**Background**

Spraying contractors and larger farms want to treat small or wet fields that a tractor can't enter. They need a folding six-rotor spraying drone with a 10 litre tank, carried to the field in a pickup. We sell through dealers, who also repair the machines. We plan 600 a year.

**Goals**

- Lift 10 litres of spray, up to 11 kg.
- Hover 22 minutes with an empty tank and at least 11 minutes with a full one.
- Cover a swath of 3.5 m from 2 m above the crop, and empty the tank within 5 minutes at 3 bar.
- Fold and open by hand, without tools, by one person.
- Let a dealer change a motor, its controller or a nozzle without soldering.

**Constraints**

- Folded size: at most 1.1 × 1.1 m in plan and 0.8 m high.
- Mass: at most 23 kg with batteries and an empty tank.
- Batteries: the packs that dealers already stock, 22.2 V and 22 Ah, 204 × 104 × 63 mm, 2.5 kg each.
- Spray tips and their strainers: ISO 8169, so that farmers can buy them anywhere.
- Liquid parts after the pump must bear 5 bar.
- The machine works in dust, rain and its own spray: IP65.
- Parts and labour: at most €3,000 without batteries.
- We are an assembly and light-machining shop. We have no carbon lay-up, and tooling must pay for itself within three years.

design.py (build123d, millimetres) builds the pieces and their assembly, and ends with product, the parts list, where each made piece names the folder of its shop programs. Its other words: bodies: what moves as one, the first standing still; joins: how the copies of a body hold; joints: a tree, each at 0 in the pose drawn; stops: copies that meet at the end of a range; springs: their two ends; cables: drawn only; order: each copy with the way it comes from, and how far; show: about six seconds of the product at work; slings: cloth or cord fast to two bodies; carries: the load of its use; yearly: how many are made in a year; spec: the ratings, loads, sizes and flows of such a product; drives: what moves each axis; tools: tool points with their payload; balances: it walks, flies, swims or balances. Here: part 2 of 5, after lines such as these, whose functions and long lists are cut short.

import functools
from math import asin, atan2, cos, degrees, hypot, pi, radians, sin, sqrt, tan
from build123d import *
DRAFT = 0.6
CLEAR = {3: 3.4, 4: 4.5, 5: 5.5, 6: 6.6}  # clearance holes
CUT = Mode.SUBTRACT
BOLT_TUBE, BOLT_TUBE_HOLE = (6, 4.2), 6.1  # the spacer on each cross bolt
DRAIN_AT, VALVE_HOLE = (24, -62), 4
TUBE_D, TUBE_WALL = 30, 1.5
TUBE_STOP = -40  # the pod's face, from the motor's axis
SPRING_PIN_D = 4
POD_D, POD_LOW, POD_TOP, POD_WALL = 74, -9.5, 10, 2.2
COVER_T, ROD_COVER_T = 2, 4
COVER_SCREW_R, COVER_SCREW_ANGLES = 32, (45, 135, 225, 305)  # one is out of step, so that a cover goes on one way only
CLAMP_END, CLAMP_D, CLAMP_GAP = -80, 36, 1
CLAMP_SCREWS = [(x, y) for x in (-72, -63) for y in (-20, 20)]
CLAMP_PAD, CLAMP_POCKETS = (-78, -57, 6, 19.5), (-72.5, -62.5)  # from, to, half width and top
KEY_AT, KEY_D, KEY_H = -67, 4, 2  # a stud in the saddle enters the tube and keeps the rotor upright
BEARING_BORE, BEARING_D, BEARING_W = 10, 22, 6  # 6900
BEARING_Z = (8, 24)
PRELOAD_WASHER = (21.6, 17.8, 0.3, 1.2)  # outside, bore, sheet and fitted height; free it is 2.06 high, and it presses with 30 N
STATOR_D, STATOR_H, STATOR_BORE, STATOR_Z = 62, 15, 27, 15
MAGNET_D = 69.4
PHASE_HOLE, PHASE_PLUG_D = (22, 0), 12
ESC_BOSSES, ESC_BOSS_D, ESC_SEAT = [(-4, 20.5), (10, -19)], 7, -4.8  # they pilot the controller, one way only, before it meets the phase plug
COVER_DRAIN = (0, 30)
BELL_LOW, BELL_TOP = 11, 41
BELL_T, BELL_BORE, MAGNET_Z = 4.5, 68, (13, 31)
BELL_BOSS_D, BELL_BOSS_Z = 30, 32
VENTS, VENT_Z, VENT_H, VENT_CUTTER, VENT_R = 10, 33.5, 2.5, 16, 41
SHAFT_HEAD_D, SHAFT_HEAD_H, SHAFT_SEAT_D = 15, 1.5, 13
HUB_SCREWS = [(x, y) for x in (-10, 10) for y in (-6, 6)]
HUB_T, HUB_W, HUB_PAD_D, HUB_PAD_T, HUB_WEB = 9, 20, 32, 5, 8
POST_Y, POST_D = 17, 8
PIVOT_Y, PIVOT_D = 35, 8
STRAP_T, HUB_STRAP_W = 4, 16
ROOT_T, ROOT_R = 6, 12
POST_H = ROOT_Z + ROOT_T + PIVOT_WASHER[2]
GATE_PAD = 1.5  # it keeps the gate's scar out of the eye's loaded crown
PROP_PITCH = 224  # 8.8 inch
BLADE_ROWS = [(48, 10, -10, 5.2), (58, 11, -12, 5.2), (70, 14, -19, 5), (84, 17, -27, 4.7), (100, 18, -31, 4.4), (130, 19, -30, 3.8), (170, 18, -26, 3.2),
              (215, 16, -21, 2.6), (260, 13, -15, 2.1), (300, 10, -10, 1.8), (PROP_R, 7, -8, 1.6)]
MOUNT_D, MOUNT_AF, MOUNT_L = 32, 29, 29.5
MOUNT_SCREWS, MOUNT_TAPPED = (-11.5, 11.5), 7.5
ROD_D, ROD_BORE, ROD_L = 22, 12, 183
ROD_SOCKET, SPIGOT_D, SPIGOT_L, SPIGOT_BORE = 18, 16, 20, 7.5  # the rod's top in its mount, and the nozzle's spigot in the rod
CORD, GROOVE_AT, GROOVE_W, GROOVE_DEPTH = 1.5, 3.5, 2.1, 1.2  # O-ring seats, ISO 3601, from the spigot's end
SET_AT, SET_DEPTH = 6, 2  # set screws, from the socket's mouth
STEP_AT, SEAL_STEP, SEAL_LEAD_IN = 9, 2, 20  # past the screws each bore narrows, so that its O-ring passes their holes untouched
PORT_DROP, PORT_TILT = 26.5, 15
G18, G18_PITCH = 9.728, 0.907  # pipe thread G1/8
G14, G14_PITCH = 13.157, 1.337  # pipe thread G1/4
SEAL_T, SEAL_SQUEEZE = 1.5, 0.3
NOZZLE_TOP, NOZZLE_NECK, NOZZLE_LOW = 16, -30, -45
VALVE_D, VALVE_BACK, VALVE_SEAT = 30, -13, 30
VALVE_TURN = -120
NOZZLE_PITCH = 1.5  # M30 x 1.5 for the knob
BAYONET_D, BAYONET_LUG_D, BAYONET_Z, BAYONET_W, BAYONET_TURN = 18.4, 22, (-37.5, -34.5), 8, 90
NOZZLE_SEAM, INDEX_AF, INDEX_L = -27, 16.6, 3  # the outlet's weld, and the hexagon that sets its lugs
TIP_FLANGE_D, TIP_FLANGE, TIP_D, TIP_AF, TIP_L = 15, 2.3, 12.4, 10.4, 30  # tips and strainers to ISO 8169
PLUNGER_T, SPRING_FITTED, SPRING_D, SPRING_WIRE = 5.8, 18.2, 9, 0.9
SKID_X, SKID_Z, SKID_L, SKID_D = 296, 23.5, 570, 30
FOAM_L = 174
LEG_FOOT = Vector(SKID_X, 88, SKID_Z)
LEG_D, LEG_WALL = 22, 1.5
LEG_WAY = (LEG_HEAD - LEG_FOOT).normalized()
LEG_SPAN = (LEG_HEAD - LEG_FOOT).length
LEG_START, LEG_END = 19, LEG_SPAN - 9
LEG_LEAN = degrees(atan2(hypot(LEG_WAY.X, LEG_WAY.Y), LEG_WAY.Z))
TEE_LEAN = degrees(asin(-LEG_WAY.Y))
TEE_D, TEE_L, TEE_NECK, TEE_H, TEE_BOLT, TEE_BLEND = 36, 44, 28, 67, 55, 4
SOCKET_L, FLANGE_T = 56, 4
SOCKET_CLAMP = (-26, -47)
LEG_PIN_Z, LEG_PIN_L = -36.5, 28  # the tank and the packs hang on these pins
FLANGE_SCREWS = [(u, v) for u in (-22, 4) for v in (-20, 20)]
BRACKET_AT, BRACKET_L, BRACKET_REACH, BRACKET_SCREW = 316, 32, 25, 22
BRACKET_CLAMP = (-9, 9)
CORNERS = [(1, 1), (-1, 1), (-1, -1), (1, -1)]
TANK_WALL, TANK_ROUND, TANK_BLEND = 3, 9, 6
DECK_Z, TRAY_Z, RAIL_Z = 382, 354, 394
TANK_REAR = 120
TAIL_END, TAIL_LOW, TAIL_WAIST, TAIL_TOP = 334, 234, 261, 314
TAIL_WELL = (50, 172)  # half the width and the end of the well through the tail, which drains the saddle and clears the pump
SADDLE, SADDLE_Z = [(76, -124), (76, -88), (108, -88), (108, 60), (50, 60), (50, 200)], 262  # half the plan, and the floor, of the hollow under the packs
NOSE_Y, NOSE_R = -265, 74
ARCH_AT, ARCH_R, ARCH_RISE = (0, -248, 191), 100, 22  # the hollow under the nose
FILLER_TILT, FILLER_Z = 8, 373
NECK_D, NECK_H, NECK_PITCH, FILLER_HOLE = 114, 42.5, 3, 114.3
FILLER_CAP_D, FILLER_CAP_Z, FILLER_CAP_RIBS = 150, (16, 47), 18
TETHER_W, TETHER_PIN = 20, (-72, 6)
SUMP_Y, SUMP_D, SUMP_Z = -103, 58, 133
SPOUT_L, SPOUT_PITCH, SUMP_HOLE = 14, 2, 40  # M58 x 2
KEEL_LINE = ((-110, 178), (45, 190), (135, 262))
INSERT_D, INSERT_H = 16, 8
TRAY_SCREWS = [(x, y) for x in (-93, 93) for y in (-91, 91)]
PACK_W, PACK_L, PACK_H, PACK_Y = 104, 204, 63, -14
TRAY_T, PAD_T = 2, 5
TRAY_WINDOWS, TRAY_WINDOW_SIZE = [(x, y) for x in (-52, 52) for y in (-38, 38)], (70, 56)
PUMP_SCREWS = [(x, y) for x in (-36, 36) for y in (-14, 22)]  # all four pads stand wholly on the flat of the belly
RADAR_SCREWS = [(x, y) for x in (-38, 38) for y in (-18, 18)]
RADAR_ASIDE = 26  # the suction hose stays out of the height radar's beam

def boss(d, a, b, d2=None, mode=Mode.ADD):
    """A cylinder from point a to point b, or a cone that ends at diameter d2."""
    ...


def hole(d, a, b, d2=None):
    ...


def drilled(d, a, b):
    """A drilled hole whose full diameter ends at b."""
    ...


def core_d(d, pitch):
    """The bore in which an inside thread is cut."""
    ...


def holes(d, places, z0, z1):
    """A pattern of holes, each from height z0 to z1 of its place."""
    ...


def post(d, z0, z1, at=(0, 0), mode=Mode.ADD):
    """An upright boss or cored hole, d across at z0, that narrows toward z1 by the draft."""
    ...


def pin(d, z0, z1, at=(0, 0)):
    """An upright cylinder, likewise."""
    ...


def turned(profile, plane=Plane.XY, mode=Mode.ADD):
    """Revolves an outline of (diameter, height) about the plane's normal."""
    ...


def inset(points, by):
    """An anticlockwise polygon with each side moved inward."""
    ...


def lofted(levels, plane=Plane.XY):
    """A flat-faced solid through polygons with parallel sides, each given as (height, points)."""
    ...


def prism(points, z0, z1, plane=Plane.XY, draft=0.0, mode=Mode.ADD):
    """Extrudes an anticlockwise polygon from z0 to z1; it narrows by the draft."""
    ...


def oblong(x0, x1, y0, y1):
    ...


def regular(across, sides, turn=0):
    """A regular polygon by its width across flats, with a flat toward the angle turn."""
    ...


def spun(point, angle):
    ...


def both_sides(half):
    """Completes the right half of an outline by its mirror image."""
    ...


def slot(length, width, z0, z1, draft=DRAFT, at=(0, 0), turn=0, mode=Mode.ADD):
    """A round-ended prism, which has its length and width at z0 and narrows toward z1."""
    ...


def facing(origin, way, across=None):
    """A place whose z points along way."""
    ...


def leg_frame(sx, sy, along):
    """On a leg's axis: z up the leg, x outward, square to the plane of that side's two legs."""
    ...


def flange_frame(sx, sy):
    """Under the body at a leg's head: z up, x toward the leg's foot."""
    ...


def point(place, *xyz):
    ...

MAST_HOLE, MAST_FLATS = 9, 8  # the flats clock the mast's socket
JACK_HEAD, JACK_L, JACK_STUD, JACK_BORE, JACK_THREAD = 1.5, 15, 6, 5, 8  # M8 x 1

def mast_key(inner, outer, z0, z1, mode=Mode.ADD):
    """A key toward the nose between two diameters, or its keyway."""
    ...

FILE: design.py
# Drives -----------------------------------------------------------------------------------------------------------------

COVER_SCREWS = [spun((COVER_SCREW_R, 0), a) for a in COVER_SCREW_ANGLES]
BEARING_TOP, BEARING_SEAT = BEARING_Z[1] + BEARING_W, BEARING_D + 0.02
POD_LIP, POD_LIP_D = BEARING_TOP + 1.5, 18.5
POD_DECK = POD_TOP - 2.5
EAR_T = 5
POD_TAPS = [(COVER_SCREWS, POD_LOW, 9), (ESC_BOSSES, ESC_SEAT, 7.5)]  # places, face and depth of its M3 threads
CABLE_WAY_D, CABLE_WAY_Z = 13, -1.5


def clamp_half(side, end):
    """Half of the tube clamp with its ears: the saddle below (-1) or the cap above (1)."""
    face = side * CLAMP_GAP / 2
    with BuildPart(mode=Mode.PRIVATE) as half:
        boss(CLAMP_D, (CLAMP_END, 0, 0), (end, 0, 0))
        prism(oblong(CLAMP_END, end, -25, 25), face, side * 25, draft=1.5, mode=Mode.INTERSECT)
        xs = sorted({x for x, y in CLAMP_SCREWS})
        for y in sorted({y for x, y in CLAMP_SCREWS}):
            slot(xs[1] - xs[0] + 9, 9, face, face + side * EAR_T, 2, at=(sum(xs) / 2, y))
            prism(oblong(xs[0] - 4.4, xs[1] + 4.4, *sorted((y, 0.75 * y))), face, face + side * EAR_T, draft=2)
        hole(TUBE_D, (CLAMP_END - 1, 0, 0), (end + 1, 0, 0))
    return half.part


def pod_room(grow=0.0):
    """The controller's room under the deck, and the cored bearing tube."""
    with BuildPart(mode=Mode.PRIVATE) as room:
        boss(POD_D - 2 * POD_WALL + 2 * grow, (0, 0, POD_LOW - 1), (0, 0, POD_DECK + grow), POD_D - 2 * POD_WALL - 1.4 + 2 * grow)
        boss(BEARING_D - 0.5 + 2 * grow, (0, 0, POD_DECK - 1), (0, 0, BEARING_TOP - 0.3 + grow), BEARING_D - 2 + 2 * grow)
    return room.part


def pod_casting():
    split, rim = -CLAMP_GAP / 2, -POD_D / 2
    with BuildPart() as pod:
        turned([(0, POD_LOW), (POD_D - 0.5, POD_LOW), (POD_D, split), (POD_D - 0.5, POD_TOP), (31, POD_TOP), (30.6, STATOR_Z + 0.3),
                (STATOR_BORE + 1.3, STATOR_Z + 0.3), (STATOR_BORE + 0.4, POD_LIP), (0, POD_LIP)])
        add(clamp_half(-1, TUBE_STOP + 1))
        with BuildPart(mode=Mode.PRIVATE) as stop:
            boss(CLAMP_D, (TUBE_STOP - 1, 0, 0), (rim, 0, 0))
            add(lofted([(z, oblong(TUBE_STOP + x0, rim - 0.4 - x1, -20, 20)) for z, x0, x1 in ((-19, -0.4, 0.4), (split, 0, 0), (19, 0.4, 0.3))]), mode=Mode.INTERSECT)
        add(stop.part)
        add(lofted([(z, oblong(rim - 1, rim + 5.5, -y, y)) for z, y in ((POD_LOW, 14.6), (split, 15), (POD_TOP, 14.6))]))
        slot(30, 4.4, -7, -23, 1.5, at=(TUBE_STOP - 0.3, 0), turn=90)  # the lug under the clamp, narrowed to leave room for the clip
        hole(TUBE_D, (CLAMP_END - 1, 0, 0), (TUBE_STOP - 0.4, 0, 0))
        boss(KEY_D, (KEY_AT, 0, -TUBE_D / 2 - 0.5), (KEY_AT, 0, KEY_H - TUBE_D / 2), KEY_D - 0.15)
        add(pod_room(), mode=CUT)
        with Locations(*COVER_SCREWS):
            boss(8, (0, 0, POD_DECK + 1), (0, 0, POD_LOW), 7)
        with Locations(*ESC_BOSSES):
            boss(ESC_BOSS_D + 0.7, (0, 0, POD_DECK + 1), (0, 0, ESC_SEAT), ESC_BOSS_D)
        hole(POD_LIP_D + 0.2, (0, 0, BEARING_TOP - 1), (0, 0, POD_LIP), POD_LIP_D)
        hole(PHASE_PLUG_D + 0.25, (*PHASE_HOLE, POD_DECK - 1), (*PHASE_HOLE, POD_TOP + 1), PHASE_PLUG_D + 0.05)
    return pod.part


def make_motor_pod():
    with BuildPart() as pod:
        add(pod_casting())
        turned([(STATOR_BORE - 0.05, STATOR_Z), (34, STATOR_Z), (34, POD_LIP + 1), (STATOR_BORE - 0.05, POD_LIP + 1)], mode=CUT)
        hole(BEARING_SEAT, (0, 0, 0), (0, 0, BEARING_TOP))
        for places, face, tapped in POD_TAPS:
            holes(3, places, face, face + tapped)
            for at in places:
                drilled(2.5, (*at, face), (*at, face + tapped + 2))
        holes(3, CLAMP_SCREWS, 0, -EAR_T - 2)
        hole(CABLE_WAY_D, (TUBE_STOP - 2, 0, CABLE_WAY_Z), (-30, 0, CABLE_WAY_Z))
    return pod.part


def cap_casting():
    start, end, wide, top = CLAMP_PAD
    with BuildPart() as cap:
        add(clamp_half(1, TUBE_STOP - 0.5))
        prism(oblong(start, end, -wide, wide), TUBE_D / 2 + 1, top, draft=3)
        for x in CLAMP_POCKETS:
            boss(6.4, (x, 0, top), (x, 0, CLAMP_D / 2 - 0.2), 6.1, CUT)
    return cap.part


def make_clamp_cap():
    with BuildPart() as cap:
        add(cap_casting())
        holes(CLEAR[3], CLAMP_SCREWS, 0, 12)
    return cap.part


def pod_cover(thickness, rod=False):
    with BuildPart() as cover:
        with BuildSketch():
            Circle(POD_D / 2 - 0.5)
            with Locations(*COVER_SCREWS, COVER_DRAIN):
                Circle(CLEAR[3] / 2, mode=CUT)
        extrude(amount=thickness)
        if rod:
            with Locations(*[(0, y, thickness) for y in MOUNT_SCREWS]):
                CounterSinkHole(CLEAR[3] / 2, 3.4, counter_sink_angle=90)
    return cover.part


def make_pod_cover():
    return pod_cover(COVER_T)


def make_rod_cover():
    return pod_cover(ROD_COVER_T, True)


BELL_ROOF = BELL_TOP - BELL_T
BELL_OUTSIDE = [(POD_D - 0.8, BELL_LOW), (POD_D, BELL_LOW + 0.4), (POD_D, BELL_TOP - 2), (POD_D - 2, BELL_TOP - 1), (50, BELL_TOP)]
BELL_INSIDE = [(MAGNET_D + 0.9, BELL_LOW), (MAGNET_D + 0.1, BELL_LOW + 0.4), (MAGNET_D + 0.1, MAGNET_Z[1]), (BELL_BORE, MAGNET_Z[1]), (BELL_BORE, BELL_ROOF)]


def make_bell():
    with BuildPart() as bell:
        turned([*BELL_OUTSIDE, (SHAFT_SEAT_D, BELL_TOP), (SHAFT_SEAT_D, BELL_BOSS_Z), (BELL_BOSS_D, BELL_BOSS_Z), (BELL_BOSS_D, BELL_ROOF), *BELL_INSIDE[::-1]])
        with PolarLocations(VENT_R, VENTS):
            hole(VENT_CUTTER, (0, 0, VENT_Z), (0, 0, VENT_Z + VENT_H))
        with Locations(*[(*at, BELL_TOP) for at in HUB_SCREWS]):
            Hole(1.5, BELL_TOP - BELL_BOSS_Z + 1)
    return bell.part


# The shaft slides through its bearings and ends short, so that its screw clamps both inner rings and their spacer against the shoulder
SHAFT_LOW, SHAFT_FIT = BEARING_Z[0] + 0.3, BEARING_BORE - 0.01
SHAFT_OUTSIDE = [(BEARING_BORE - 1, SHAFT_LOW), (SHAFT_FIT, SHAFT_LOW + 0.5), (SHAFT_FIT, BEARING_TOP), (SHAFT_SEAT_D - 0.6, BEARING_TOP),
                 (SHAFT_SEAT_D + 0.04, BEARING_TOP + 1), (SHAFT_SEAT_D + 0.04, BELL_TOP), (SHAFT_HEAD_D - 0.05, BELL_TOP), (SHAFT_HEAD_D - 0.05, BELL_TOP + SHAFT_HEAD_H)]


def make_motor_shaft():
    with BuildPart() as shaft:
        turned([*SHAFT_OUTSIDE, (0, BELL_TOP + SHAFT_HEAD_H), (0, SHAFT_LOW + 15), (3.3, SHAFT_LOW + 14), (3.3, SHAFT_LOW + 11), (4, SHAFT_LOW + 11), (4, SHAFT_LOW)])
    return shaft.part


BEARING_GAP = BEARING_Z[1] - BEARING_Z[0] - BEARING_W
INNER_SPACER = (13, BEARING_BORE + 0.1, BEARING_GAP)
SPACER_D, SPACER_BORE, SPACER_L = BEARING_D - 0.2, 19, BEARING_GAP - PRELOAD_WASHER[3]


def make_inner_spacer():
    return ring(*INNER_SPACER)


def make_bearing_spacer():
    """The wave washer under it preloads the pair while the adhesive round the outer rings cures"""
    return ring(SPACER_D, SPACER_BORE, SPACER_L)


HUB_L = 2 * PIVOT_Y + HUB_W
HUB_BLEND, HUB_NOTCH = 7, (26, 12)
PIN_L, PIN_SEAT, PIN_FIT, PIN_CUP = 18, 7.4, PIVOT_D - 0.01, 2.7  # each dowel is captive between a blind hole and a stepped one


def make_propeller_hub():
    with BuildPart() as hub:
        with BuildSketch() as plan:
            SlotOverall(HUB_L, HUB_W, rotation=90)
            Circle(HUB_PAD_D / 2)
            fillet([v for v in plan.vertices() if abs(abs(v.X) - HUB_W / 2) < 0.01 and abs(v.Y) < POST_Y], HUB_BLEND)
        extrude(amount=HUB_T)
        with BuildSketch(Plane.XY.offset(HUB_PAD_T)):
            with Locations((HUB_WEB / 2 + HUB_NOTCH[0] / 2, 0), (-HUB_WEB / 2 - HUB_NOTCH[0] / 2, 0)):
                RectangleRounded(HUB_NOTCH[0], HUB_NOTCH[0], HUB_NOTCH[1] / 2)
        extrude(amount=HUB_T, mode=CUT)
        for side in (1, -1):
            boss(POST_D, (0, side * POST_Y, HUB_T), (0, side * POST_Y, HUB_T + POST_H))
            hole(4, (0, side * POST_Y, 0), (0, side * POST_Y, HUB_T + POST_H))
            turned([(0, 0), (PIN_FIT, 0), (PIN_FIT, PIN_SEAT), (PIVOT_D - 0.2, PIN_SEAT), (PIVOT_D - 0.2, PIN_SEAT + 0.6), (0, PIN_SEAT + 0.6)], Plane((0, side * PIVOT_Y, HUB_T), z_dir=(0, 0, -1)), CUT)
        hole(SHAFT_HEAD_D, (0, 0, 0), (0, 0, SHAFT_HEAD_H + 0.3))
        holes(CLEAR[3], HUB_SCREWS, 0, HUB_T)
    return hub.part


def strap_blank():
    """Narrower than the hub, so that a key reaches the hub's screws beside it."""
    with BuildPart() as strap:
        with BuildSketch():
            SlotOverall(2 * PIVOT_Y + HUB_STRAP_W, HUB_STRAP_W, rotation=90)
            with Locations((0, POST_Y), (0, -POST_Y)):
                Circle(CLEAR[4] / 2, mode=CUT)
        extrude(amount=STRAP_T)
    return strap.part


def make_hub_strap():
    with BuildPart() as strap:
        add(strap_blank())
        for y in (PIVOT_Y, -PIVOT_Y):
            hole(PIVOT_D - 2, (0, y, 0), (0, y, STRAP_T))
            drilled(PIVOT_D + 0.1, (0, y, 0), (0, y, PIN_CUP))
    return strap.part


def blade_line(row, share):
    """A point (x, z) of a blade's mean line, from its leading edge (0) to its trailing edge (1)."""
    r, lead, trail, _ = row
    grown = min(1, (r - BLADE_ROWS[0][0]) / (BLADE_ROWS[4][0] - BLADE_ROWS[0][0]))
    x = lead + share * (trail - lead)
    return -x, grown * (PROP_PITCH / (2 * pi * r) * (x - 6) + 0.14 * (lead - trail) * share * (1 - share))


def blade_section(row):
    shares = [(1 - cos(pi * k / 8)) / 2 for k in range(9)]
    faces = []
    for side in (1, -1):
        points = []
        for s in shares:
            x, z = blade_line(row, s)
            points.append(Vector(x, row[0] - PIVOT_Y, z + side * (0.4 + (row[3] - 0.8) * (s * (1 - s)) ** 0.5 * (1.2 - 0.5 * s))))
        faces.append(points)
    upper, lower = faces
    return Wire([Edge.make_spline(upper), Edge.make_line(upper[-1], lower[-1]), Edge.make_spline(lower[::-1]), Edge.make_line(lower[0], upper[0])])


@functools.cache
def blade_moulding():
    """Turns anticlockwise, seen from above; it points along y from its pivot. Its eye is moulded solid and drilled, so that no weld line crosses it."""
    with BuildPart() as blade:
        add(Solid.make_loft([blade_section(row) for row in BLADE_ROWS]))
        for side in (1, -1):
            slot(2 * ROOT_R + 12, 2 * ROOT_R, 0, side * ROOT_T / 2, 1, at=(0, 6), turn=90)
            prism(oblong(-2.5, 2.5, -ROOT_R - GATE_PAD, 1 - ROOT_R), 0, side * 2, draft=1)
    return blade.part


def make_left_blade():
    with BuildPart() as blade:
        add(blade_moulding())
        hole(PIVOT_D + 0.1, (0, 0, -ROOT_T), (0, 0, ROOT_T))
    return blade.part


def make_right_blade():
    with BuildPart() as blade:
        add(make_left_blade())
        mirror(about=Plane.YZ, mode=Mode.REPLACE)
    return blade.part


# Spray rods and nozzles -------------------------------------------------------------------------------------------------

def spigot(d, mouth, end):
    """From its end down to the mouth of a socket of d: the lead-in, the O-ring's groove and the step."""
    fit, root, top = d - SEAL_STEP - 0.05, d - SEAL_STEP - 2 * GROOVE_DEPTH, end - GROOVE_AT + GROOVE_W / 2
    return [(fit - 1, end), (fit, end - 0.8), (fit, top), (root, top), (root, top - GROOVE_W), (fit, top - GROOVE_W),
            (fit, mouth + STEP_AT), (d - 0.65, mouth + STEP_AT), (d - 0.05, mouth + STEP_AT - 0.3), (d - 0.05, mouth)]


def spigot_socket(d, mouth, floor):
    """From its mouth up: the bore that the screws break into, the O-ring's lead-in and its bore."""
    step = mouth + STEP_AT + 0.5
    return [(d + 1, mouth), (d, mouth + 1.2), (d, step), (d - SEAL_STEP, step + SEAL_STEP / 2 / tan(radians(SEAL_LEAD_IN))), (d - SEAL_STEP, floor)]


MOUNT_OUTSIDE = [(MOUNT_D - 1, -MOUNT_L), (MOUNT_D, 0.5 - MOUNT_L), (MOUNT_D, -2), (MOUNT_D - 4, 0)]
MOUNT_INSIDE = spigot_socket(ROD_D, -MOUNT_L, ROD_SOCKET - MOUNT_L)


def make_rod_mount():
    with BuildPart() as mount:
        turned([*MOUNT_OUTSIDE, (0, 0), (0, ROD_SOCKET - MOUNT_L), *MOUNT_INSIDE[::-1]])
        prism(oblong(-MOUNT_AF / 2, MOUNT_AF / 2, -MOUNT_D, MOUNT_D), -MOUNT_L, 0, mode=Mode.INTERSECT)
        hole(4, (0, 0, SET_AT - MOUNT_L), (0, MOUNT_D, SET_AT - MOUNT_L))
        for y in MOUNT_SCREWS:
            hole(3, (0, y, 0), (0, y, -MOUNT_TAPPED))
            drilled(2.5, (0, y, 0), (0, y, -MOUNT_TAPPED - 1.5))
    return mount.part


PORT = Location((0, 0, -PORT_DROP), (0, PORT_TILT - 90, 0))
PORT_SEAT, DIMPLE_D = 13.6, 4.1
ROD_SPIGOT = spigot(ROD_D, 0, ROD_SOCKET)
ROD_INSIDE = [*spigot_socket(SPIGOT_D, -ROD_L, SPIGOT_L + 0.5 - ROD_L), (ROD_BORE, SPIGOT_L + 0.5 - ROD_L)]
NOZZLE_SETS = [Rot(Z=VALVE_TURN) * facing((0, side * ROD_D / 2, SET_AT - ROD_L), (0, side, 0)) for side in (1, -1)]


def make_spray_rod():
    """z = 0 lies at the mount's mouth. The set screws' holes aim the port at its hose, and the nozzle."""
    with BuildPart() as rod:
        turned([(ROD_BORE, ROD_SOCKET), *ROD_SPIGOT, (ROD_D, 0), (ROD_D, -ROD_L), *ROD_INSIDE])
        hole(G18, point(PORT, 0, 0, 1), point(PORT, 0, 0, 15))
        drilled(DIMPLE_D, (0, ROD_D, SET_AT), (0, ROD_D / 2 - SET_DEPTH + 0.3, SET_AT))
        hole(3, *(point(place, 0, 0, 1) for place in NOZZLE_SETS))
    return rod.part


DIAPHRAGM_D, VALVE_THREAD = VALVE_D - 2, (VALVE_SEAT - 17, VALVE_SEAT - 3)
SPIGOT_TOP = NOZZLE_TOP + SPIGOT_L
NOZZLE_SPIGOT = spigot(SPIGOT_D, NOZZLE_TOP, SPIGOT_TOP)


def nozzle_cores():
    """The inlet from above, the valve chamber from the side, and the way out below with the outlet's hexagon."""
    with BuildPart(mode=Mode.PRIVATE) as chamber:
        boss(VALVE_D - 5, (VALVE_SEAT, 0, 0), (VALVE_BACK + 3, 0, 0), VALVE_D - 6)
        hole(11, (VALVE_BACK, 0, 0), (VALVE_SEAT, 0, 0), 10)
        prism(oblong(-3.1, 3.1, -14, 0), VALVE_BACK, 5, Plane.YZ, DRAFT, CUT)
        boss(6, (VALVE_SEAT, 0, 0), (VALVE_BACK + 3, 0, 0), 5)
    with BuildPart(mode=Mode.PRIVATE) as inlet:
        post(SPIGOT_BORE, SPIGOT_TOP, 9)
        add(chamber.part, mode=CUT)
    with BuildPart(mode=Mode.PRIVATE) as outlet:
        post(TIP_D + 1.2, NOZZLE_SEAM, -10)
        prism(regular(INDEX_AF + 0.1, 6, 30), NOZZLE_SEAM, NOZZLE_SEAM + INDEX_L + 0.2, draft=DRAFT)
        hole(VALVE_D - 0.6, (VALVE_BACK, 0, 0), (VALVE_SEAT, 0, 0))
        slot(9.2, 3.6, -16, -0.5, at=(-2.05, 0))
        add(chamber.part, mode=CUT)
    return inlet.part, chamber.part, outlet.part

def nozzle_moulding():
    """The two screws seat by their heads on the rod; their tips stand in its pockets as pegs, 0.5 off the floors."""
    step = NOZZLE_TOP + STEP_AT + 0.3
    with BuildPart() as body:
        turned([(0, NOZZLE_SEAM), (ROD_D, NOZZLE_SEAM), (ROD_D, NOZZLE_TOP), (SPIGOT_D + 0.6, NOZZLE_TOP), (SPIGOT_D + 0.6, step),
                (SPIGOT_D - SEAL_STEP + 0.6, step), (SPIGOT_D - SEAL_STEP + 0.6, SPIGOT_TOP), (0, SPIGOT_TOP)])
        turned([(0, VALVE_BACK), (VALVE_D, VALVE_BACK), (VALVE_D, VALVE_THREAD[1] - 0.6), (DIAPHRAGM_D, VALVE_THREAD[1]), (DIAPHRAGM_D, VALVE_SEAT), (0, VALVE_SEAT)], Plane.YZ)
        prism([(VALVE_BACK - 1, -20), (VALVE_BACK + 0.3, -20), (VALVE_BACK, 0), (VALVE_BACK + 0.3, 20), (VALVE_BACK - 1, 20)], -20, 20, mode=CUT)
        for core in nozzle_cores():
            add(core, mode=CUT)
        for side in (1, -1):
            hole(3.1, *((0, side * y, NOZZLE_TOP + SET_AT) for y in (SPIGOT_D / 2 - SET_DEPTH - 0.5, SPIGOT_D)))
    return body.part


def make_nozzle_body():
    """The spigot is turned, so that no parting line crosses its O-ring."""
    with BuildPart() as body:
        add(nozzle_moulding())
        turned([*NOZZLE_SPIGOT, (ROD_D, NOZZLE_TOP), (ROD_D, SPIGOT_TOP)], mode=CUT)
    return body.part


def outlet_core():
    """The outlet's passage, with the strainer's seat."""
    with BuildPart(mode=Mode.PRIVATE) as core:
        post(TIP_D + 1.6, NOZZLE_LOW, NOZZLE_SEAM + INDEX_L)
        post(TIP_FLANGE_D + 0.2, NOZZLE_LOW, NOZZLE_LOW + 1)
    return core.part


def make_nozzle_outlet():
    """Two lugs at 180 degrees lay the fan on one line, either way that the cap goes on. The hexagon sets that line across the way of flight,
    whichever arm the nozzle is for, and the outlet is then welded into the body by ultrasound"""
    with BuildPart() as lugs:
        prism(oblong(-15, 15, -BAYONET_W / 2, BAYONET_W / 2), *BAYONET_Z)
        boss(BAYONET_LUG_D, (0, 0, NOZZLE_LOW), (0, 0, 0), mode=Mode.INTERSECT)
    with BuildPart() as outlet:
        turned([(0, NOZZLE_LOW), (BAYONET_D - 0.8, NOZZLE_LOW), (BAYONET_D, NOZZLE_LOW + 0.6), (BAYONET_D, NOZZLE_NECK), (ROD_D, NOZZLE_NECK), (ROD_D, NOZZLE_SEAM), (0, NOZZLE_SEAM)])
        add(lugs.part)
        prism(regular(INDEX_AF, 6, 30), NOZZLE_SEAM, NOZZLE_SEAM + INDEX_L, draft=DRAFT)
        add(outlet_core(), mode=CUT)
    return outlet.part


KNOB_FLOOR = SEAL_T - SEAL_SQUEEZE
SPRING_SEAT, KNOB_STOP = SEAL_T + PLUNGER_T, 8.5
SPRING_END, VALVE_LIFT = SPRING_SEAT + SPRING_FITTED, KNOB_STOP - SPRING_SEAT
KNOB_BEAD = 0.8  # it clamps the diaphragm's rim
KNOB_THREAD = (-12.4, KNOB_FLOOR + KNOB_BEAD - 1.5 * NOZZLE_PITCH)


def knob_moulding():
    """z points away from the valve's seat, which lies at 0."""
    core, low = core_d(VALVE_D, NOZZLE_PITCH), KNOB_THREAD[0]
    with BuildPart() as knob:
        turned([(core + 0.15, low), (37, low), (36.4, 12), (32.2, 12), (31.8, KNOB_FLOOR + 3), (22.4, KNOB_FLOOR + 3), (22, 11), (16.4, 11), (16, SPRING_END + 1), (13, SPRING_END + 2.5),
                (0, SPRING_END + 2.5), (0, SPRING_END), (10.6, SPRING_END), (11, KNOB_STOP), (17, KNOB_STOP), (17.2, KNOB_FLOOR + 1.6), (VALVE_D - 5.4, KNOB_FLOOR), (VALVE_D - 3, KNOB_FLOOR),
                (VALVE_D - 2.8, KNOB_FLOOR + KNOB_BEAD), (core - 0.15, KNOB_FLOOR + KNOB_BEAD)])
        with PolarLocations(0, 8):
            prism(oblong(17, 20.4, -2.2, 2.2), low, 11, draft=1)
    return knob.part


def make_valve_knob():
    with BuildPart() as knob:
        add(knob_moulding())
        holes(VALVE_D, [(0, 0)], *KNOB_THREAD)
    return knob.part


PLUNGER_OUTSIDE = [(5.5, PLUNGER_T + 9), (6.5, PLUNGER_T + 8), (6.5, PLUNGER_T), (16.7, PLUNGER_T), (16.7, 0)]


def make_diaphragm():
    with BuildPart() as diaphragm:
        boss(DIAPHRAGM_D, (0, 0, 0), (0, 0, SEAL_T))
    return diaphragm.part


def make_valve_plunger():
    with BuildPart() as plunger:
        turned([(0, PLUNGER_T + 9), *PLUNGER_OUTSIDE, (0, 0)])
    return plunger.part


def ring(outer, inner, height):
    with BuildPart() as part:
        with BuildSketch():
            Circle(outer / 2)
            Circle(inner / 2, mode=CUT)
        extrude(amount=height)
    return part.part


def make_valve_spring():
    return ring(SPRING_D, SPRING_D - 2 * SPRING_WIRE, SPRING_FITTED)


TIP_SEAL = (18, 9, 3)  # between the tip's flange and the outlet's end; it is also the bayonet's spring
TIP_TOP = NOZZLE_LOW - TIP_SEAL[2] + 0.4
CAP_TOP, CAP_FLOOR = NOZZLE_NECK - 0.5, TIP_TOP - TIP_FLANGE
CAP_LOW, CAP_BORE = CAP_FLOOR - 3.5, BAYONET_LUG_D + 0.7
LEDGE_D, LEDGE_SPAN, LEDGE_BUMP = BAYONET_D + 0.3, (-BAYONET_W / 2 - 1.3, BAYONET_W / 2 + 3.5), 0.3


def make_tip_seal():
    return ring(*TIP_SEAL)


def bayonet_window():
    """The room under a ledge, open through the cap's floor for the mould: a ramp, a bump, the lug's seat and a stop."""
    (low, top), (y0, y1), seat = BAYONET_Z, LEDGE_SPAN, BAYONET_W / 2 + 0.1
    with BuildPart(mode=Mode.PRIVATE) as window:
        turned([(LEDGE_D - 0.5, CAP_LOW), (CAP_BORE + 0.45, CAP_LOW), (CAP_BORE, top + 1), (LEDGE_D - 0.05, top + 1)])
        prism([(y0 - 0.25, CAP_LOW), (y1 + 0.25, CAP_LOW), (y1 + 0.02, top + 0.6), (seat + 1.2, top - LEDGE_BUMP), (seat + 0.5, top - LEDGE_BUMP), (seat, top), (-seat, top), (-seat - 0.05, low), (y0 - 0.05, low)],
              0, 15, Plane.YZ, mode=Mode.INTERSECT)
    return window.part


def make_nozzle_cap():
    """A quarter-turn bayonet cap. Its slot keys the tip's flats, so that the fan lies along its wings."""
    with BuildPart() as ledge:
        turned([(LEDGE_D, BAYONET_Z[0]), (CAP_BORE + 1, BAYONET_Z[0]), (CAP_BORE + 1, CAP_TOP), (LEDGE_D + 0.8, CAP_TOP), (LEDGE_D + 0.15, CAP_TOP - 0.6)])
        prism(oblong(0, 15, *LEDGE_SPAN), BAYONET_Z[0], CAP_TOP, draft=DRAFT, mode=Mode.INTERSECT)
    with BuildPart() as key:
        post(TIP_D + 0.3, CAP_FLOOR, CAP_LOW)
        prism(oblong(-10, 10, -TIP_AF / 2 - 0.12, TIP_AF / 2 + 0.12), CAP_FLOOR, CAP_LOW, draft=DRAFT, mode=Mode.INTERSECT)
    with BuildPart() as cap:
        turned([(CAP_BORE, CAP_TOP), (30.4, CAP_TOP), (30.2, CAP_TOP - 7), (28.2, CAP_TOP - 7), (27.8, CAP_FLOOR - 1), (26, CAP_LOW), (0, CAP_LOW), (0, CAP_FLOOR), (CAP_BORE - 0.45, CAP_FLOOR)])
        with PolarLocations(0, 2):
            prism(oblong(12.5, 21, -1.5, 1.5), CAP_TOP, CAP_FLOOR - 1, draft=1)
        with PolarLocations(0, 4, start_angle=45):
            prism(oblong(12.5, 15, -1.2, 1.2), CAP_TOP, CAP_FLOOR + 4, draft=1)
        for start in (75, 130):  # these centre the seal
            with PolarLocations(0, 2, start_angle=start):
                prism(oblong(TIP_SEAL[0] / 2 + 0.25, 12, -1, 1), CAP_FLOOR, NOZZLE_LOW + 2, draft=1)
        with PolarLocations(0, 2):
            add(ledge.part)
            add(bayonet_window(), mode=CUT)
        add(key.part, mode=CUT)
    return cap.part


# Landing gear -----------------------------------------------------------------------------------------------------------

FLANGE = Plane(Rot(Y=LEG_LEAN))
SOCKET_FLOOR = LEG_END - LEG_SPAN
SOCKET_EAR_X, SOCKET_EAR_W, SLIT = 18.5, 5, 1.5


def leg_socket_moulding():
    """z runs up the leg; the flange lies under the body."""
    with BuildPart() as flange:
        prism([(-27, -22), (-23, -26), (8, -26), (12, -18), (12, 18), (8, 26), (-23, 26), (-27, 22)], 12, -12, draft=DRAFT)
        split(bisect_by=FLANGE.offset(-FLANGE_T), keep=Keep.TOP)
    with BuildPart() as socket:
        post(TEE_NECK + 1.2, 8, -SOCKET_L)
        add(flange.part)
        add(lofted([(z, oblong(x, -10, -y, y)) for z, x, y in ((-40, -13.5, 1.2), (12, -27, 1.8))]))  # the gusset
        split(bisect_by=FLANGE, keep=Keep.BOTTOM)
        for z in SOCKET_CLAMP:
            prism(oblong(-SOCKET_EAR_W - 0.1, SOCKET_EAR_W + 0.1, z - 4.5, z + 4.5), 10, SOCKET_EAR_X + 4.5, Plane.YZ, DRAFT)
        post(LEG_D - 0.3, -SOCKET_L, SOCKET_FLOOR - 0.4, mode=CUT)
        post(LEG_D - 2.5, 10, SOCKET_FLOOR - 1, mode=CUT)
        prism(oblong(5, 30, -SLIT / 2 - 0.4, SLIT / 2 + 0.4), -SOCKET_L, SOCKET_CLAMP[0] + 8, draft=DRAFT, mode=CUT)
    return socket.part


def make_leg_socket():
    with BuildPart() as socket:
        add(leg_socket_moulding())
        drilled(LEG_D + 0.05, (0, 0, -SOCKET_L), (0, 0, SOCKET_FLOOR))
        for z in SOCKET_CLAMP:
            hole(CLEAR[3], (SOCKET_EAR_X, -8, z), (SOCKET_EAR_X, 8, z))
        hole(SPRING_PIN_D, (0, -LEG_D, LEG_PIN_Z), (0, LEG_D, LEG_PIN_Z))
        for uv in FLANGE_SCREWS:
            hole(CLEAR[4], FLANGE.from_local_coords((*uv, 1)), FLANGE.from_local_coords((*uv, -FLANGE_T - 1)))
    return socket.part


def make_leg():
    """The right rear and the left front leg; the other two are its mirror image."""
    socket = leg_frame(1, 1, 0).inverse() * flange_frame(1, 1) * Rot(Y=-LEG_LEAN)
    with BuildPart() as leg:
        with BuildSketch(Plane.XY.offset(LEG_START)):
            Circle(LEG_D / 2)
            Circle(LEG_D / 2 - LEG_WALL, mode=CUT)
        extrude(amount=LEG_END - LEG_START)
        hole(BOLT_TUBE_HOLE, (0, -LEG_D, TEE_BOLT), (0, LEG_D, TEE_BOLT))
        hole(SPRING_PIN_D, *(point(socket, 0, y, LEG_PIN_Z) for y in (-LEG_D, LEG_D)))
    return leg.part


def make_mirrored_leg():
    with BuildPart() as leg:
        add(make_leg())
        mirror(about=Plane.XZ, mode=Mode.REPLACE)
    return leg.part


SKID_WAY = Vector(0, cos(radians(TEE_LEAN)), -sin(radians(TEE_LEAN)))
TEE_BOSS = 15.5


def tee_cores():
    """The leg's socket, and the two halves of the skid's bore."""
    ends = [Solid.make_cone(SKID_D / 2 - 1.2, SKID_D / 2 - 0.9, TEE_L / 2 + 3, Plane((0, 0, side * SKID_WAY.Z * TEE_L / 4), z_dir=(0, side, 0))) for side in (1, -1)]
    with BuildPart(mode=Mode.PRIVATE) as neck:
        post(LEG_D - 0.3, TEE_H, LEG_START + 0.4)
        post(LEG_D - 3, LEG_START + 1, 5)
        add(ends, mode=CUT)
    return neck.part, *ends


def tee_moulding():
    with BuildPart() as tee:
        boss(TEE_D, SKID_WAY * (-TEE_L / 2), SKID_WAY * (TEE_L / 2))
        boss(TEE_NECK, (0, 0, 0), (0, 0, TEE_H))
        fillet(tee.edges().filter_by(GeomType.BSPLINE), TEE_BLEND)
        boss(11, (0, -TEE_BOSS, TEE_BOLT), (0, TEE_BOSS, TEE_BOLT))
        for core in tee_cores():
            add(core, mode=CUT)
    return tee.part


LEG_SPACER = (*BOLT_TUBE, 2 * TEE_BOSS - 0.1)


def make_leg_spacer():
    """Keeps the tee's bolt from crushing the leg"""
    return ring(*LEG_SPACER)


def make_skid_tee():
    with BuildPart() as tee:
        add(tee_moulding())
        hole(SKID_D + 0.1, SKID_WAY * -TEE_L, SKID_WAY * TEE_L)
        drilled(LEG_D + 0.1, (0, 0, TEE_H), (0, 0, LEG_START))
        hole(BOLT_TUBE_HOLE, (0, -LEG_D, TEE_BOLT), (0, LEG_D, TEE_BOLT))
    return tee.part


SKID_WALL, SKID_PLUG_T, SLEEVE_BORE = 1, 2, SKID_D - 0.8


def make_skid():
    return ring(SKID_D, SKID_D - 2 * SKID_WALL, SKID_L - 2 * SKID_PLUG_T)


def make_skid_sleeve():
    return ring(2 * SKID_Z, SLEEVE_BORE, FOAM_L)


BRACKET_PAD, BRACKET_EAR, BRACKET_SLIT = 3.5, 4.8, 1.2


def bracket_section():
    with BuildSketch() as section:
        Circle(TEE_NECK / 2)
        Polygon(*oblong(0, SOCKET_EAR_X + 5, -BRACKET_EAR, BRACKET_EAR), align=None)
        Polygon(*oblong(-BRACKET_REACH, 0, -2, 2), align=None)
        Polygon(*oblong(-BRACKET_REACH, BRACKET_PAD - BRACKET_REACH, -BRACKET_SCREW - 7, BRACKET_SCREW + 7), align=None)
        Circle(LEG_D / 2 + 0.025, mode=CUT)
        fillet([v for v in section.vertices() if hypot(v.X, v.Y) > LEG_D / 2 + 1], 0.6)
    return section.sketch


def make_tank_bracket():
    with BuildPart() as bracket:
        extrude(bracket_section(), amount=BRACKET_L / 2, both=True)
        prism(oblong(0, 30, -BRACKET_SLIT / 2, BRACKET_SLIT / 2), -BRACKET_L, BRACKET_L, mode=CUT)
        for z in BRACKET_CLAMP:
            hole(CLEAR[3], (SOCKET_EAR_X, 0, z), (SOCKET_EAR_X, 8, z))
            hole(3, (SOCKET_EAR_X, 0, z), (SOCKET_EAR_X, -8, z))
        for y in (-BRACKET_SCREW, BRACKET_SCREW):
            hole(CLEAR[4], (-BRACKET_REACH, y, 0), (0, y, 0))
    return bracket.part


# Tank -------------------------------------------------------------------------------------------------------------------

FLANK_WAY = Vector(LEG_WAY.Z, 0, -LEG_WAY.X).normalized()
FLANK_AT = LEG_FOOT - FLANK_WAY * (BRACKET_REACH + INSERT_H)
FILLER = Location((0, NOSE_Y, FILLER_Z), (FILLER_TILT, 0, 0))
SUMP = Pos(0, SUMP_Y, SUMP_Z)
TRAY = Pos(0, PACK_Y, TRAY_Z + INSERT_H)


def keel_face(k, share):
    """A place on the keel's k-th underside, with z pointing out of the tank."""
    (y0, z0), (y1, z1) = KEEL_LINE[k:k + 2]
    return facing((0, y0 + share * (y1 - y0), z0 + share * (z1 - z0)), (0, z1 - z0, y0 - y1), (1, 0, 0))


def facet(y, z, lean):
    """A face across the tank; its normal leans so many degrees from straight up toward the nose."""
    return (0, y, z), (0, -sin(radians(lean)), cos(radians(lean)))


def face_of(place):
    return tuple(place.position), tuple(Plane(place).z_dir)


BELLY = keel_face(1, 0.5)
PUMP = BELLY * Pos(0, 0, INSERT_H)
RADAR = keel_face(0, 0.62) * Location((RADAR_ASIDE, 0, INSERT_H), (0, 0, 90))
BRACKETS = [leg_frame(*corner, BRACKET_AT) for corner in CORNERS]
BRACKET_SEATS = [b * Location((-BRACKET_REACH, y, 0), (0, 90, 0)) for b in BRACKETS for y in (-BRACKET_SCREW, BRACKET_SCREW)]
TRAY_SEATS = [TRAY * Pos(*at) for at in TRAY_SCREWS]
PUMP_SEATS = [PUMP * Pos(*at) for at in PUMP_SCREWS]
RADAR_SEATS = [RADAR * Pos(*at) for at in RADAR_SCREWS]
TANK_SEATS = BRACKET_SEATS + TRAY_SEATS + PUMP_SEATS + RADAR_SEATS


def arch(radius):
    """A round-ended hollow that rises toward the nose."""
    with BuildPart(mode=Mode.PRIVATE) as hollow:
        with BuildSketch(Plane.YZ):
            with Locations((0, 150)):
                SlotCenterToCenter(300, 2 * radius, rotation=90)
            split(bisect_by=Plane.YZ)
        revolve(axis=Axis.Z)
    return Location(ARCH_AT, (90 - ARCH_RISE, 0, 0)) * hollow.part.solid()


def lobe(faces, sides=(1, -1), start=None):
    """A convex part of the tank inside its rounding, bounded by faces (point, outward normal) on the given sides."""
    core = start or Solid.make_box(800, 900, 600, Plane((-400, -450, 0)))
    for (x, y, z), (u, v, w) in faces:
        for side in sides if u else (1,):
            core = core.split(Plane(origin=(side * x, y, z), z_dir=(side * u, v, w)).offset(-TANK_ROUND), keep=Keep.BOTTOM)
    return core


def saddle(grow):
    """The hollow under the packs. It parts the liquid into two narrow wings, which checks its slosh, and its floor sheds water to the rear, into the tail's well."""
    plan = inset(both_sides(SADDLE), -grow)
    floor = Plane((0, 0, SADDLE_Z - grow), z_dir=facet(0, 0, -1)[1])
    return lofted([(240, inset(plan, 3)), (TRAY_Z + 38, inset(plan, -1))]).split(floor, keep=Keep.TOP)


def tail(depth):
    """It balances the nose: 10 litres fill the tank to the tail's roof. Its floor falls and its roof rises toward the sump, so that it drains and vents"""
    half, end = TAIL_WELL
    well = oblong(-half - TANK_ROUND, half + TANK_ROUND, 0, end + TANK_ROUND)
    sides = [facet(TANK_REAR, TAIL_LOW + 2, 182), facet(72, TAIL_WAIST, 88), facet(TAIL_END, TAIL_WAIST, -86), facet(TAIL_END, TAIL_WAIST - 6, -135),
             ((160, TANK_REAR, TAIL_WAIST), (94, 30, 12)), ((72, TAIL_END, TAIL_WAIST), (75, 66, 8)), ((104, TANK_REAR, TAIL_LOW + 8), (22, 6, -97)), ((156, 0, 300), (95, 0, 31))]
    roof, ramp = [facet(TANK_REAR, TAIL_TOP, -1)], [facet(TANK_REAR, TAIL_TOP + 12, -45), facet(0, TRAY_Z - 8, 0)]
    core = (lobe(sides + roof) + lobe(sides + ramp)).clean()
    return grown(core - lofted([(z, inset(well, -grow)) for z, grow in ((TAIL_LOW, 0), (TRAY_Z, 4))]), depth, TANK_BLEND)


def grown(core, depth, blend=0):
    """A lobe with round edges and blended corners, at a depth below the tank's skin."""
    if blend:
        return core.solid().offset_3d([], TANK_ROUND + blend, kind=Kind.ARC).offset_3d([], -blend - depth, kind=Kind.ARC)
    return core.solid().offset_3d([], TANK_ROUND - depth, kind=Kind.ARC)


@functools.cache
def tank_body(depth):
    """The tank as one solid: its skin at depth 0, its room at the depth of its wall. Its 10 litres stand under the tail's roof, which is the fill mark; above is air."""
    flank, rib = (tuple(FLANK_AT), tuple(FLANK_WAY)), ((190, 0, 300), (94, 0, 34))
    bay = ((PACK_W + 1, 0, TRAY_Z), (-86, 0, 50))
    bow = [facet(0, DECK_Z, 0), face_of(FILLER), *(facet(SADDLE[0][1] - 2, TRAY_Z - 5, lean) for lean in (-55, -100)), ((104, -231, 256), (106, -69, 4)),
           ((104, -231, 256), (37, -42, 2)), facet(-272, 300, 88), ((104, 0, 247), (20, 0, -98)), ((178, 0, 300), (94, 0, 30))]
    hull = [facet(0, TRAY_Z, 0), facet(0, 234, 180), facet(-160, 300, 88), facet(TANK_REAR, 320, -88), flank, ((145, -150, 270), (80, -60, 3)), ((104, 0, 240), (22, 0, -97)),
            ((104, -150, 247), (22, -30, -97)), ((168, 0, 270), (60, 0, -80)), ((165, 113, 280), (60, 80, 3)), face_of(BELLY * Pos(0, 0, -2))]
    belt = [facet(0, 310, 0), ((184, 0, 294), (40, 0, 92)), ((193, 0, 280), (100, 0, 3)), ((174, 0, 260), (72, 0, -69)), ((104, 0, 244), (22, 0, -97)), ((PACK_W + 16, 0, 300), (-100, 0, 2)),
            facet(-134, 270, 88), ((181, -124, 270), (77, -63, 3)), facet(112, 270, -88), ((104, 92, 244), (16, 70, -70)), ((190, 92, 280), (60, 80, 3))]
    keel = [facet(0, SADDLE_Z - 4, -1), facet(-204, 240, 108), ((96, 0, 240), (90, 0, -43)), facet(-182, 193, 168), face_of(keel_face(0, 0)), face_of(BELLY)]
    nose = [face_of(FILLER), facet(0, 240, 180), facet(-192, 300, -88)]
    drum = Solid.make_cone(NOSE_R - TANK_ROUND + 3, NOSE_R - TANK_ROUND - 1, 200, Plane((0, NOSE_Y, 200), x_dir=(0, 1, 0)))
    rail = [facet(0, RAIL_Z, 0), facet(0, 330, 180), bay, ((FLANK_AT.X - 2, 0, FLANK_AT.Z), flank[1]), facet(-96, RAIL_Z, 20), facet(-160, 340, 88), ((146, -150, 340), (84, -55, 3)),
            facet(96, RAIL_Z, -60), facet(TANK_REAR - 4, 340, -88)]
    ribs = [[facet(0, top, 0), facet(0, 254, 180), ((190, 0, foot), (76, 0, -65)), ((PACK_W + 24, 0, TRAY_Z), (-100, 0, 4)), rib, ((186, y0, 300), (front, -90, 12)), ((186, y1, 300), (56, 90, 12)), facet(y0 - 40, 300, 88)]
            for y0, y1, top, foot, front in ((-128, -108, 374, 284, 67), (-26, 26, 378, 283, 50))]
    with BuildPart() as tank:
        add(grown(lobe(hull) - saddle(TANK_ROUND), depth, TANK_BLEND))
        add(grown(lobe(bow) + lobe(nose, start=drum) + lobe(keel) - arch(ARCH_R + TANK_ROUND), depth))
        add([grown(lobe(rail, (side,)) - saddle(TANK_ROUND + 2), depth, TANK_BLEND) for side in (1, -1)])
        add(tail(depth))
        for faces in (belt, *ribs):
            add([grown(lobe(faces, (side,)), depth) for side in (1, -1)])
        turned([(0, SPOUT_L + depth), (SUMP_D - 2 * depth, SPOUT_L + depth), (SUMP_D - 2 * depth, 26 + 0.3 * depth), (84 - 2.4 * depth, 56), (0, 56)], Plane(SUMP))
    return tank.part


TANK_OPENINGS = [(FILLER, FILLER_HOLE), (SUMP * Location((0, 0, SPOUT_L), (180, 0, 0)), SUMP_HOLE)]


def make_tank():
    with BuildPart() as tank:
        add(tank_body(0))
        add(tank_body(TANK_WALL), mode=CUT)
        add([place * pin(d, 1, -TANK_WALL - 1) for place, d in TANK_OPENINGS], mode=CUT)
    return tank.part


NECK_LUG = (TETHER_W / 2, TETHER_W / 2 + 4.5)
NECK_RIM, NECK_LEDGE, NECK_CREST = NECK_D - 3.8, NECK_H - 1.9, NECK_H - 9  # the strainer lies on the ledge, below the sealing rim; the thread ends short of the cap's, which seats on its gasket


def neck_moulding():
    with BuildPart() as neck:
        turned([(NECK_D - 0.1, -TANK_WALL), (NECK_D, 0), (126, 0), (125.6, 13), (121.4, 13), (120.8, 3), (NECK_D + 0.9, 3), (NECK_D + 0.15, NECK_CREST), (NECK_RIM, NECK_CREST + 1.8), (NECK_RIM - 0.2, NECK_H),
                (NECK_RIM - 3.1, NECK_H), (NECK_D - 8, NECK_H - 0.9), (NECK_D - 8.1, NECK_LEDGE), (NECK_D - 14, NECK_LEDGE), (NECK_D - 14, NECK_LEDGE - 2.2), (NECK_D - 8.4, NECK_LEDGE - 2.2), (NECK_D - 7.5, -TANK_WALL)])
        for side in (1, -1):
            prism(oblong(*sorted(side * x for x in NECK_LUG), TETHER_PIN[0] - 5, -60), 0, TETHER_PIN[1] + 5, draft=DRAFT)
    return neck.part


def make_filler_neck():
    with BuildPart() as neck:
        add(neck_moulding())
        turned(oblong(NECK_D, NECK_D + 2, NECK_THREAD - 1, NECK_H), mode=CUT)
        hole(CLEAR[3], (-20, *TETHER_PIN), (20, *TETHER_PIN))
    return neck.part


CAP_CORE = core_d(NECK_D, NECK_PITCH)
CAP_GASKET = (CAP_CORE - 0.2, NECK_D - 13, 3)  # closed-cell foam on a narrow rim, which a hand squeezes 30%
CAP_ROOF = NECK_H + 0.7 * CAP_GASKET[2]
CAP_BOSS_TOP = FILLER_CAP_Z[1] + 1.5
CAP_PIVOT_D, CAP_PIVOT_TOP, CAP_BOSS_LOW = 6.6, CAP_BOSS_TOP + 2.3, CAP_ROOF - 4.1  # the cap spins in the tether on this spigot
BREATHER_AT = (0, 30)
FILLER_THREAD = (FILLER_CAP_Z[0] + 8, CAP_ROOF - 2.5 * NECK_PITCH)
NECK_THREAD = FILLER_THREAD[0] - 4


def filler_cap_moulding():
    low, top = FILLER_CAP_Z
    with BuildPart() as cap:
        turned([(0, CAP_ROOF), (CAP_CORE - 0.3, CAP_ROOF), (CAP_CORE + 0.15, FILLER_THREAD[0]), (NECK_D + 6.2, FILLER_THREAD[0]), (NECK_D + 6.7, CAP_ROOF), (FILLER_CAP_D - 9.6, CAP_ROOF), (FILLER_CAP_D - 8.6, low),
                (FILLER_CAP_D - 3.6, low), (FILLER_CAP_D - 4.6, CAP_BOSS_TOP), (0, CAP_BOSS_TOP)])
        with PolarLocations(0, FILLER_CAP_RIBS):
            prism(oblong(FILLER_CAP_D / 2 - 3.6, FILLER_CAP_D / 2 - 0.4, -10.4, 10.4), low, CAP_BOSS_TOP - 0.5, draft=1)
        with BuildSketch(Plane.XY.offset(top)) as pockets:
            Circle(FILLER_CAP_D / 2 - 7)
            with PolarLocations(FILLER_CAP_D / 4, 3, start_angle=-90):
                Rectangle(FILLER_CAP_D / 2, 9, mode=CUT)
            fillet(pockets.vertices(), 7)
        extrude(amount=2, mode=CUT)
        post(CAP_PIVOT_D, top, CAP_PIVOT_TOP)
        post(7, CAP_ROOF + 1, CAP_BOSS_LOW)
        hole(2.4, (0, 0, CAP_PIVOT_TOP), (0, 0, CAP_BOSS_LOW + 1.2), 2.2)
        holes(VALVE_HOLE, [BREATHER_AT], CAP_ROOF - 1, top + 1)
    return cap.part


def make_filler_cap():
    with BuildPart() as cap:
        add(filler_cap_moulding())
        turned(oblong(CAP_CORE - 2, NECK_D, *FILLER_THREAD), mode=CUT)
    return cap.part


def make_cap_gasket():
    return ring(*CAP_GASKET)


def make_tether():
    y, z = TETHER_PIN
    out, top = -FILLER_CAP_D / 2 - 3, CAP_BOSS_TOP + 1
    with BuildPart() as tether:
        with BuildSketch(Plane.YZ):
            with BuildLine():
                FilletPolyline((y - 4, z), (out, z + 8), (out, top + 5), (-40, top + 5), (-16, top), (8, top), radius=11)
            trace(line_width=2)
            with Locations((y, z)):
                Circle(4.9)
                Circle(3.1, mode=CUT)
        extrude(amount=TETHER_W / 2 - 0.3, both=True)
        hole(CAP_PIVOT_D + 0.4, (0, 0, top - 2), (0, 0, top + 2))
    return tether.part


SPOUT_NOSE, SPOUT_THREAD = SUMP_D - 2.8, 3.2  # the thread starts with its 30 degree lead-in
SPOUT_BORE, SPOUT_LIP = 34, (35.6, 0.6)  # only this lip meets the gasket, so that a hand seats the cap
SPOUT_OUTSIDE = [(SPOUT_LIP[0], 0), (SPOUT_LIP[0] + 1.2, SPOUT_LIP[1]), (SPOUT_NOSE, SPOUT_LIP[1]), (SPOUT_NOSE, SPOUT_THREAD), (SUMP_D, SPOUT_THREAD + 0.8), (SUMP_D, SPOUT_L), (SUMP_HOLE - 0.2, SPOUT_L), (SUMP_HOLE - 0.2, SPOUT_L + TANK_WALL)]


def make_tank_spout():
    """Spin-welded under the sump, as a rotation mould gives no fine thread"""
    with BuildPart() as spout:
        turned([*SPOUT_OUTSIDE, (SPOUT_BORE, SPOUT_L + TANK_WALL), (SPOUT_BORE, 0)])
    return spout.part


OUTLET_GASKET = (SPOUT_NOSE, SPOUT_BORE - 4, 3)
OUTLET_FLOOR, OUTLET_LOW = 0.4 - OUTLET_GASKET[2], -16
OUTLET_THREAD = (11.4, OUTLET_FLOOR + 1.2 * SPOUT_PITCH)


def outlet_moulding():
    core, top = core_d(SUMP_D, SPOUT_PITCH), OUTLET_THREAD[0]
    with BuildPart() as cap:
        turned([(core + 0.15, top), (SUMP_D + 6.4, top), (SUMP_D + 6, OUTLET_FLOOR - 3), (19.4, OUTLET_FLOOR - 3), (19, OUTLET_LOW), (11.5, OUTLET_LOW), (11.2, OUTLET_FLOOR), (core - 0.15, OUTLET_FLOOR)])
    return cap.part


def make_outlet_cap():
    with BuildPart() as cap:
        add(outlet_moulding())
        holes(SUMP_D, [(0, 0)], *OUTLET_THREAD)
        holes(G14, [(0, 0)], OUTLET_LOW, OUTLET_FLOOR)
    return cap.part


def make_outlet_gasket():
    return ring(*OUTLET_GASKET)


TRAY_SIZE, TRAY_CORNER, PAD_HOLE = (2 * PACK_W, PACK_L), 8, 10


def tray_sheet(thickness, screw_hole):
    with BuildPart() as sheet:
        with BuildSketch():
            RectangleRounded(*TRAY_SIZE, TRAY_CORNER)
            with Locations(*TRAY_WINDOWS):
                RectangleRounded(*TRAY_WINDOW_SIZE, TRAY_CORNER, mode=CUT)
            with Locations(*TRAY_SCREWS):
                Circle(screw_hole / 2, mode=CUT)
        extrude(amount=thickness)
    return sheet.part


def make_battery_plate():
    return tray_sheet(TRAY_T, CLEAR[4])


def make_grip_pad():
    return tray_sheet(PAD_T, PAD_HOLE)


# Bought parts -----------------------------------------------------------------------------------------------------------

def make_screw(d, length, head="cap"):
    """ISO 4762 (cap), ISO 7380 (button), ISO 10642 (sunk) or a pan-head tapping screw."""
    key = {3: 2, 4: 2.5, 5: 3}.get(d, 2) if head != "cap" else {3: 2.5, 4: 3, 5: 4}[d]
    wide, high = {"cap": (1.5 * d + 1, d), "button": (1.9 * d, 0.55 * d), "sunk": (2.24 * d, 0), "pan": (5.5, 2.4)}[head]
    crown = {"cap": [(d, 0), (wide, 0), (wide, 0.9 * high), (0.9 * wide, high)], "sunk": [(d, -0.62 * d), (wide, 0)],
             "button": [(d, 0), (wide, 0), (wide, 0.15 * high), (0.8 * wide, 0.6 * high), (0.5 * wide, high)], "pan": [(d, 0), (wide, 0), (wide, 1.3), (3.6, high)]}[head]
    tip = [(0.6, -length), (d, 2.3 - length)] if head == "pan" else [(0.77 * d, -length), (d, 0.12 * d - length)]
    with BuildPart() as screw:
        turned([(0, -length), *tip, *crown, (0, high)])
        prism(regular(key, 6), high, high - 0.4 * d, mode=CUT)
    return screw.part


def make_nut(d):
    """ISO 10511 lock nuts."""
    flats, high, collar = {3: (5.5, 2.4, 4), 4: (7, 3.2, 5), 5: (8, 4.7, 6.2)}[d]
    with BuildPart() as nut:
        prism(regular(flats, 6, 30), 0, high)
        boss(0.94 * flats, (0, 0, high), (0, 0, collar), 0.8 * flats)
        hole(d, (0, 0, 0), (0, 0, collar))
    return nut.part


def make_insert(d, length):
    with BuildPart() as insert:
        turned([(d, 0), (d + 1, 0), (d + 1, -length), (d, -length)])
    return insert.part


def make_tank_insert():
    """A polyethylene pad round a blind M4 brass thread, spin-welded on the tank's skin, so that no screw's hole pierces the wall."""
    with BuildPart() as insert:
        turned([(4, 0), (INSERT_D - 2, 0), (INSERT_D, -INSERT_H), (0, -INSERT_H), (0, 0.8 - INSERT_H), (4, 0.8 - INSERT_H)])
    return insert.part


def make_set_screw(d, length):
    """ISO 4026; z = 0 is its top."""
    with BuildPart() as screw:
        turned([(0, 0), (d, 0), (d, 0.12 * d - length), (0.77 * d, -length), (0, -length)])
        prism(regular(d / 2, 6), 0, -0.39 * length, mode=CUT)
    return screw.part


def make_spring_pin(length):
    """ISO 8752, as fitted; it runs down from z = 0."""
    with BuildPart() as slotted:
        turned([(SPRING_PIN_D - 1.6, 0), (SPRING_PIN_D - 0.8, 0), (SPRING_PIN_D, -0.75), (SPRING_PIN_D, 0.75 - length), (SPRING_PIN_D - 0.8, -length), (SPRING_PIN_D - 1.6, -length)])
        prism(oblong(-0.25, 0.25, -SPRING_PIN_D, 0), -length, 0, mode=CUT)
    return slotted.part


def make_o_ring(outer):
    with BuildPart() as seal:
        Torus((outer - CORD) / 2, CORD / 2)
    return seal.part


def make_wave_washer(outer, inner, sheet, high):
    """Three waves, at its fitted height."""
    rise = (high - sheet) / 2
    rims = [Edge.make_spline([(*spun((d / 2, 0), a), rise * (1 + cos(radians(3 * a)))) for a in range(0, 360, 10)], periodic=True) for d in (inner, outer)]
    with BuildPart() as washer:
        extrude(Face.make_surface_from_curves(*rims), amount=sheet, dir=(0, 0, 1))
    return washer.part


def make_mast_socket():
    with BuildPart() as jack:
        boss(MAST_HOLE, (0, 0, -JACK_HEAD), (0, 0, -JACK_HEAD - JACK_L))
        prism(oblong(-MAST_HOLE, MAST_HOLE, -MAST_FLATS / 2, MAST_FLATS / 2), 0, -JACK_HEAD - JACK_L, mode=Mode.INTERSECT)
        turned([(0, -JACK_HEAD), (13, -JACK_HEAD), (13, 0), (JACK_THREAD, 0), (JACK_THREAD, JACK_STUD), (JACK_BORE + 0.6, JACK_STUD), (JACK_BORE, JACK_STUD - 0.3), (JACK_BORE, 0), (0, 0)])
        mast_key(JACK_BORE - 1.4, JACK_BORE + 1, 0, JACK_STUD - 0.5)
    return jack.part
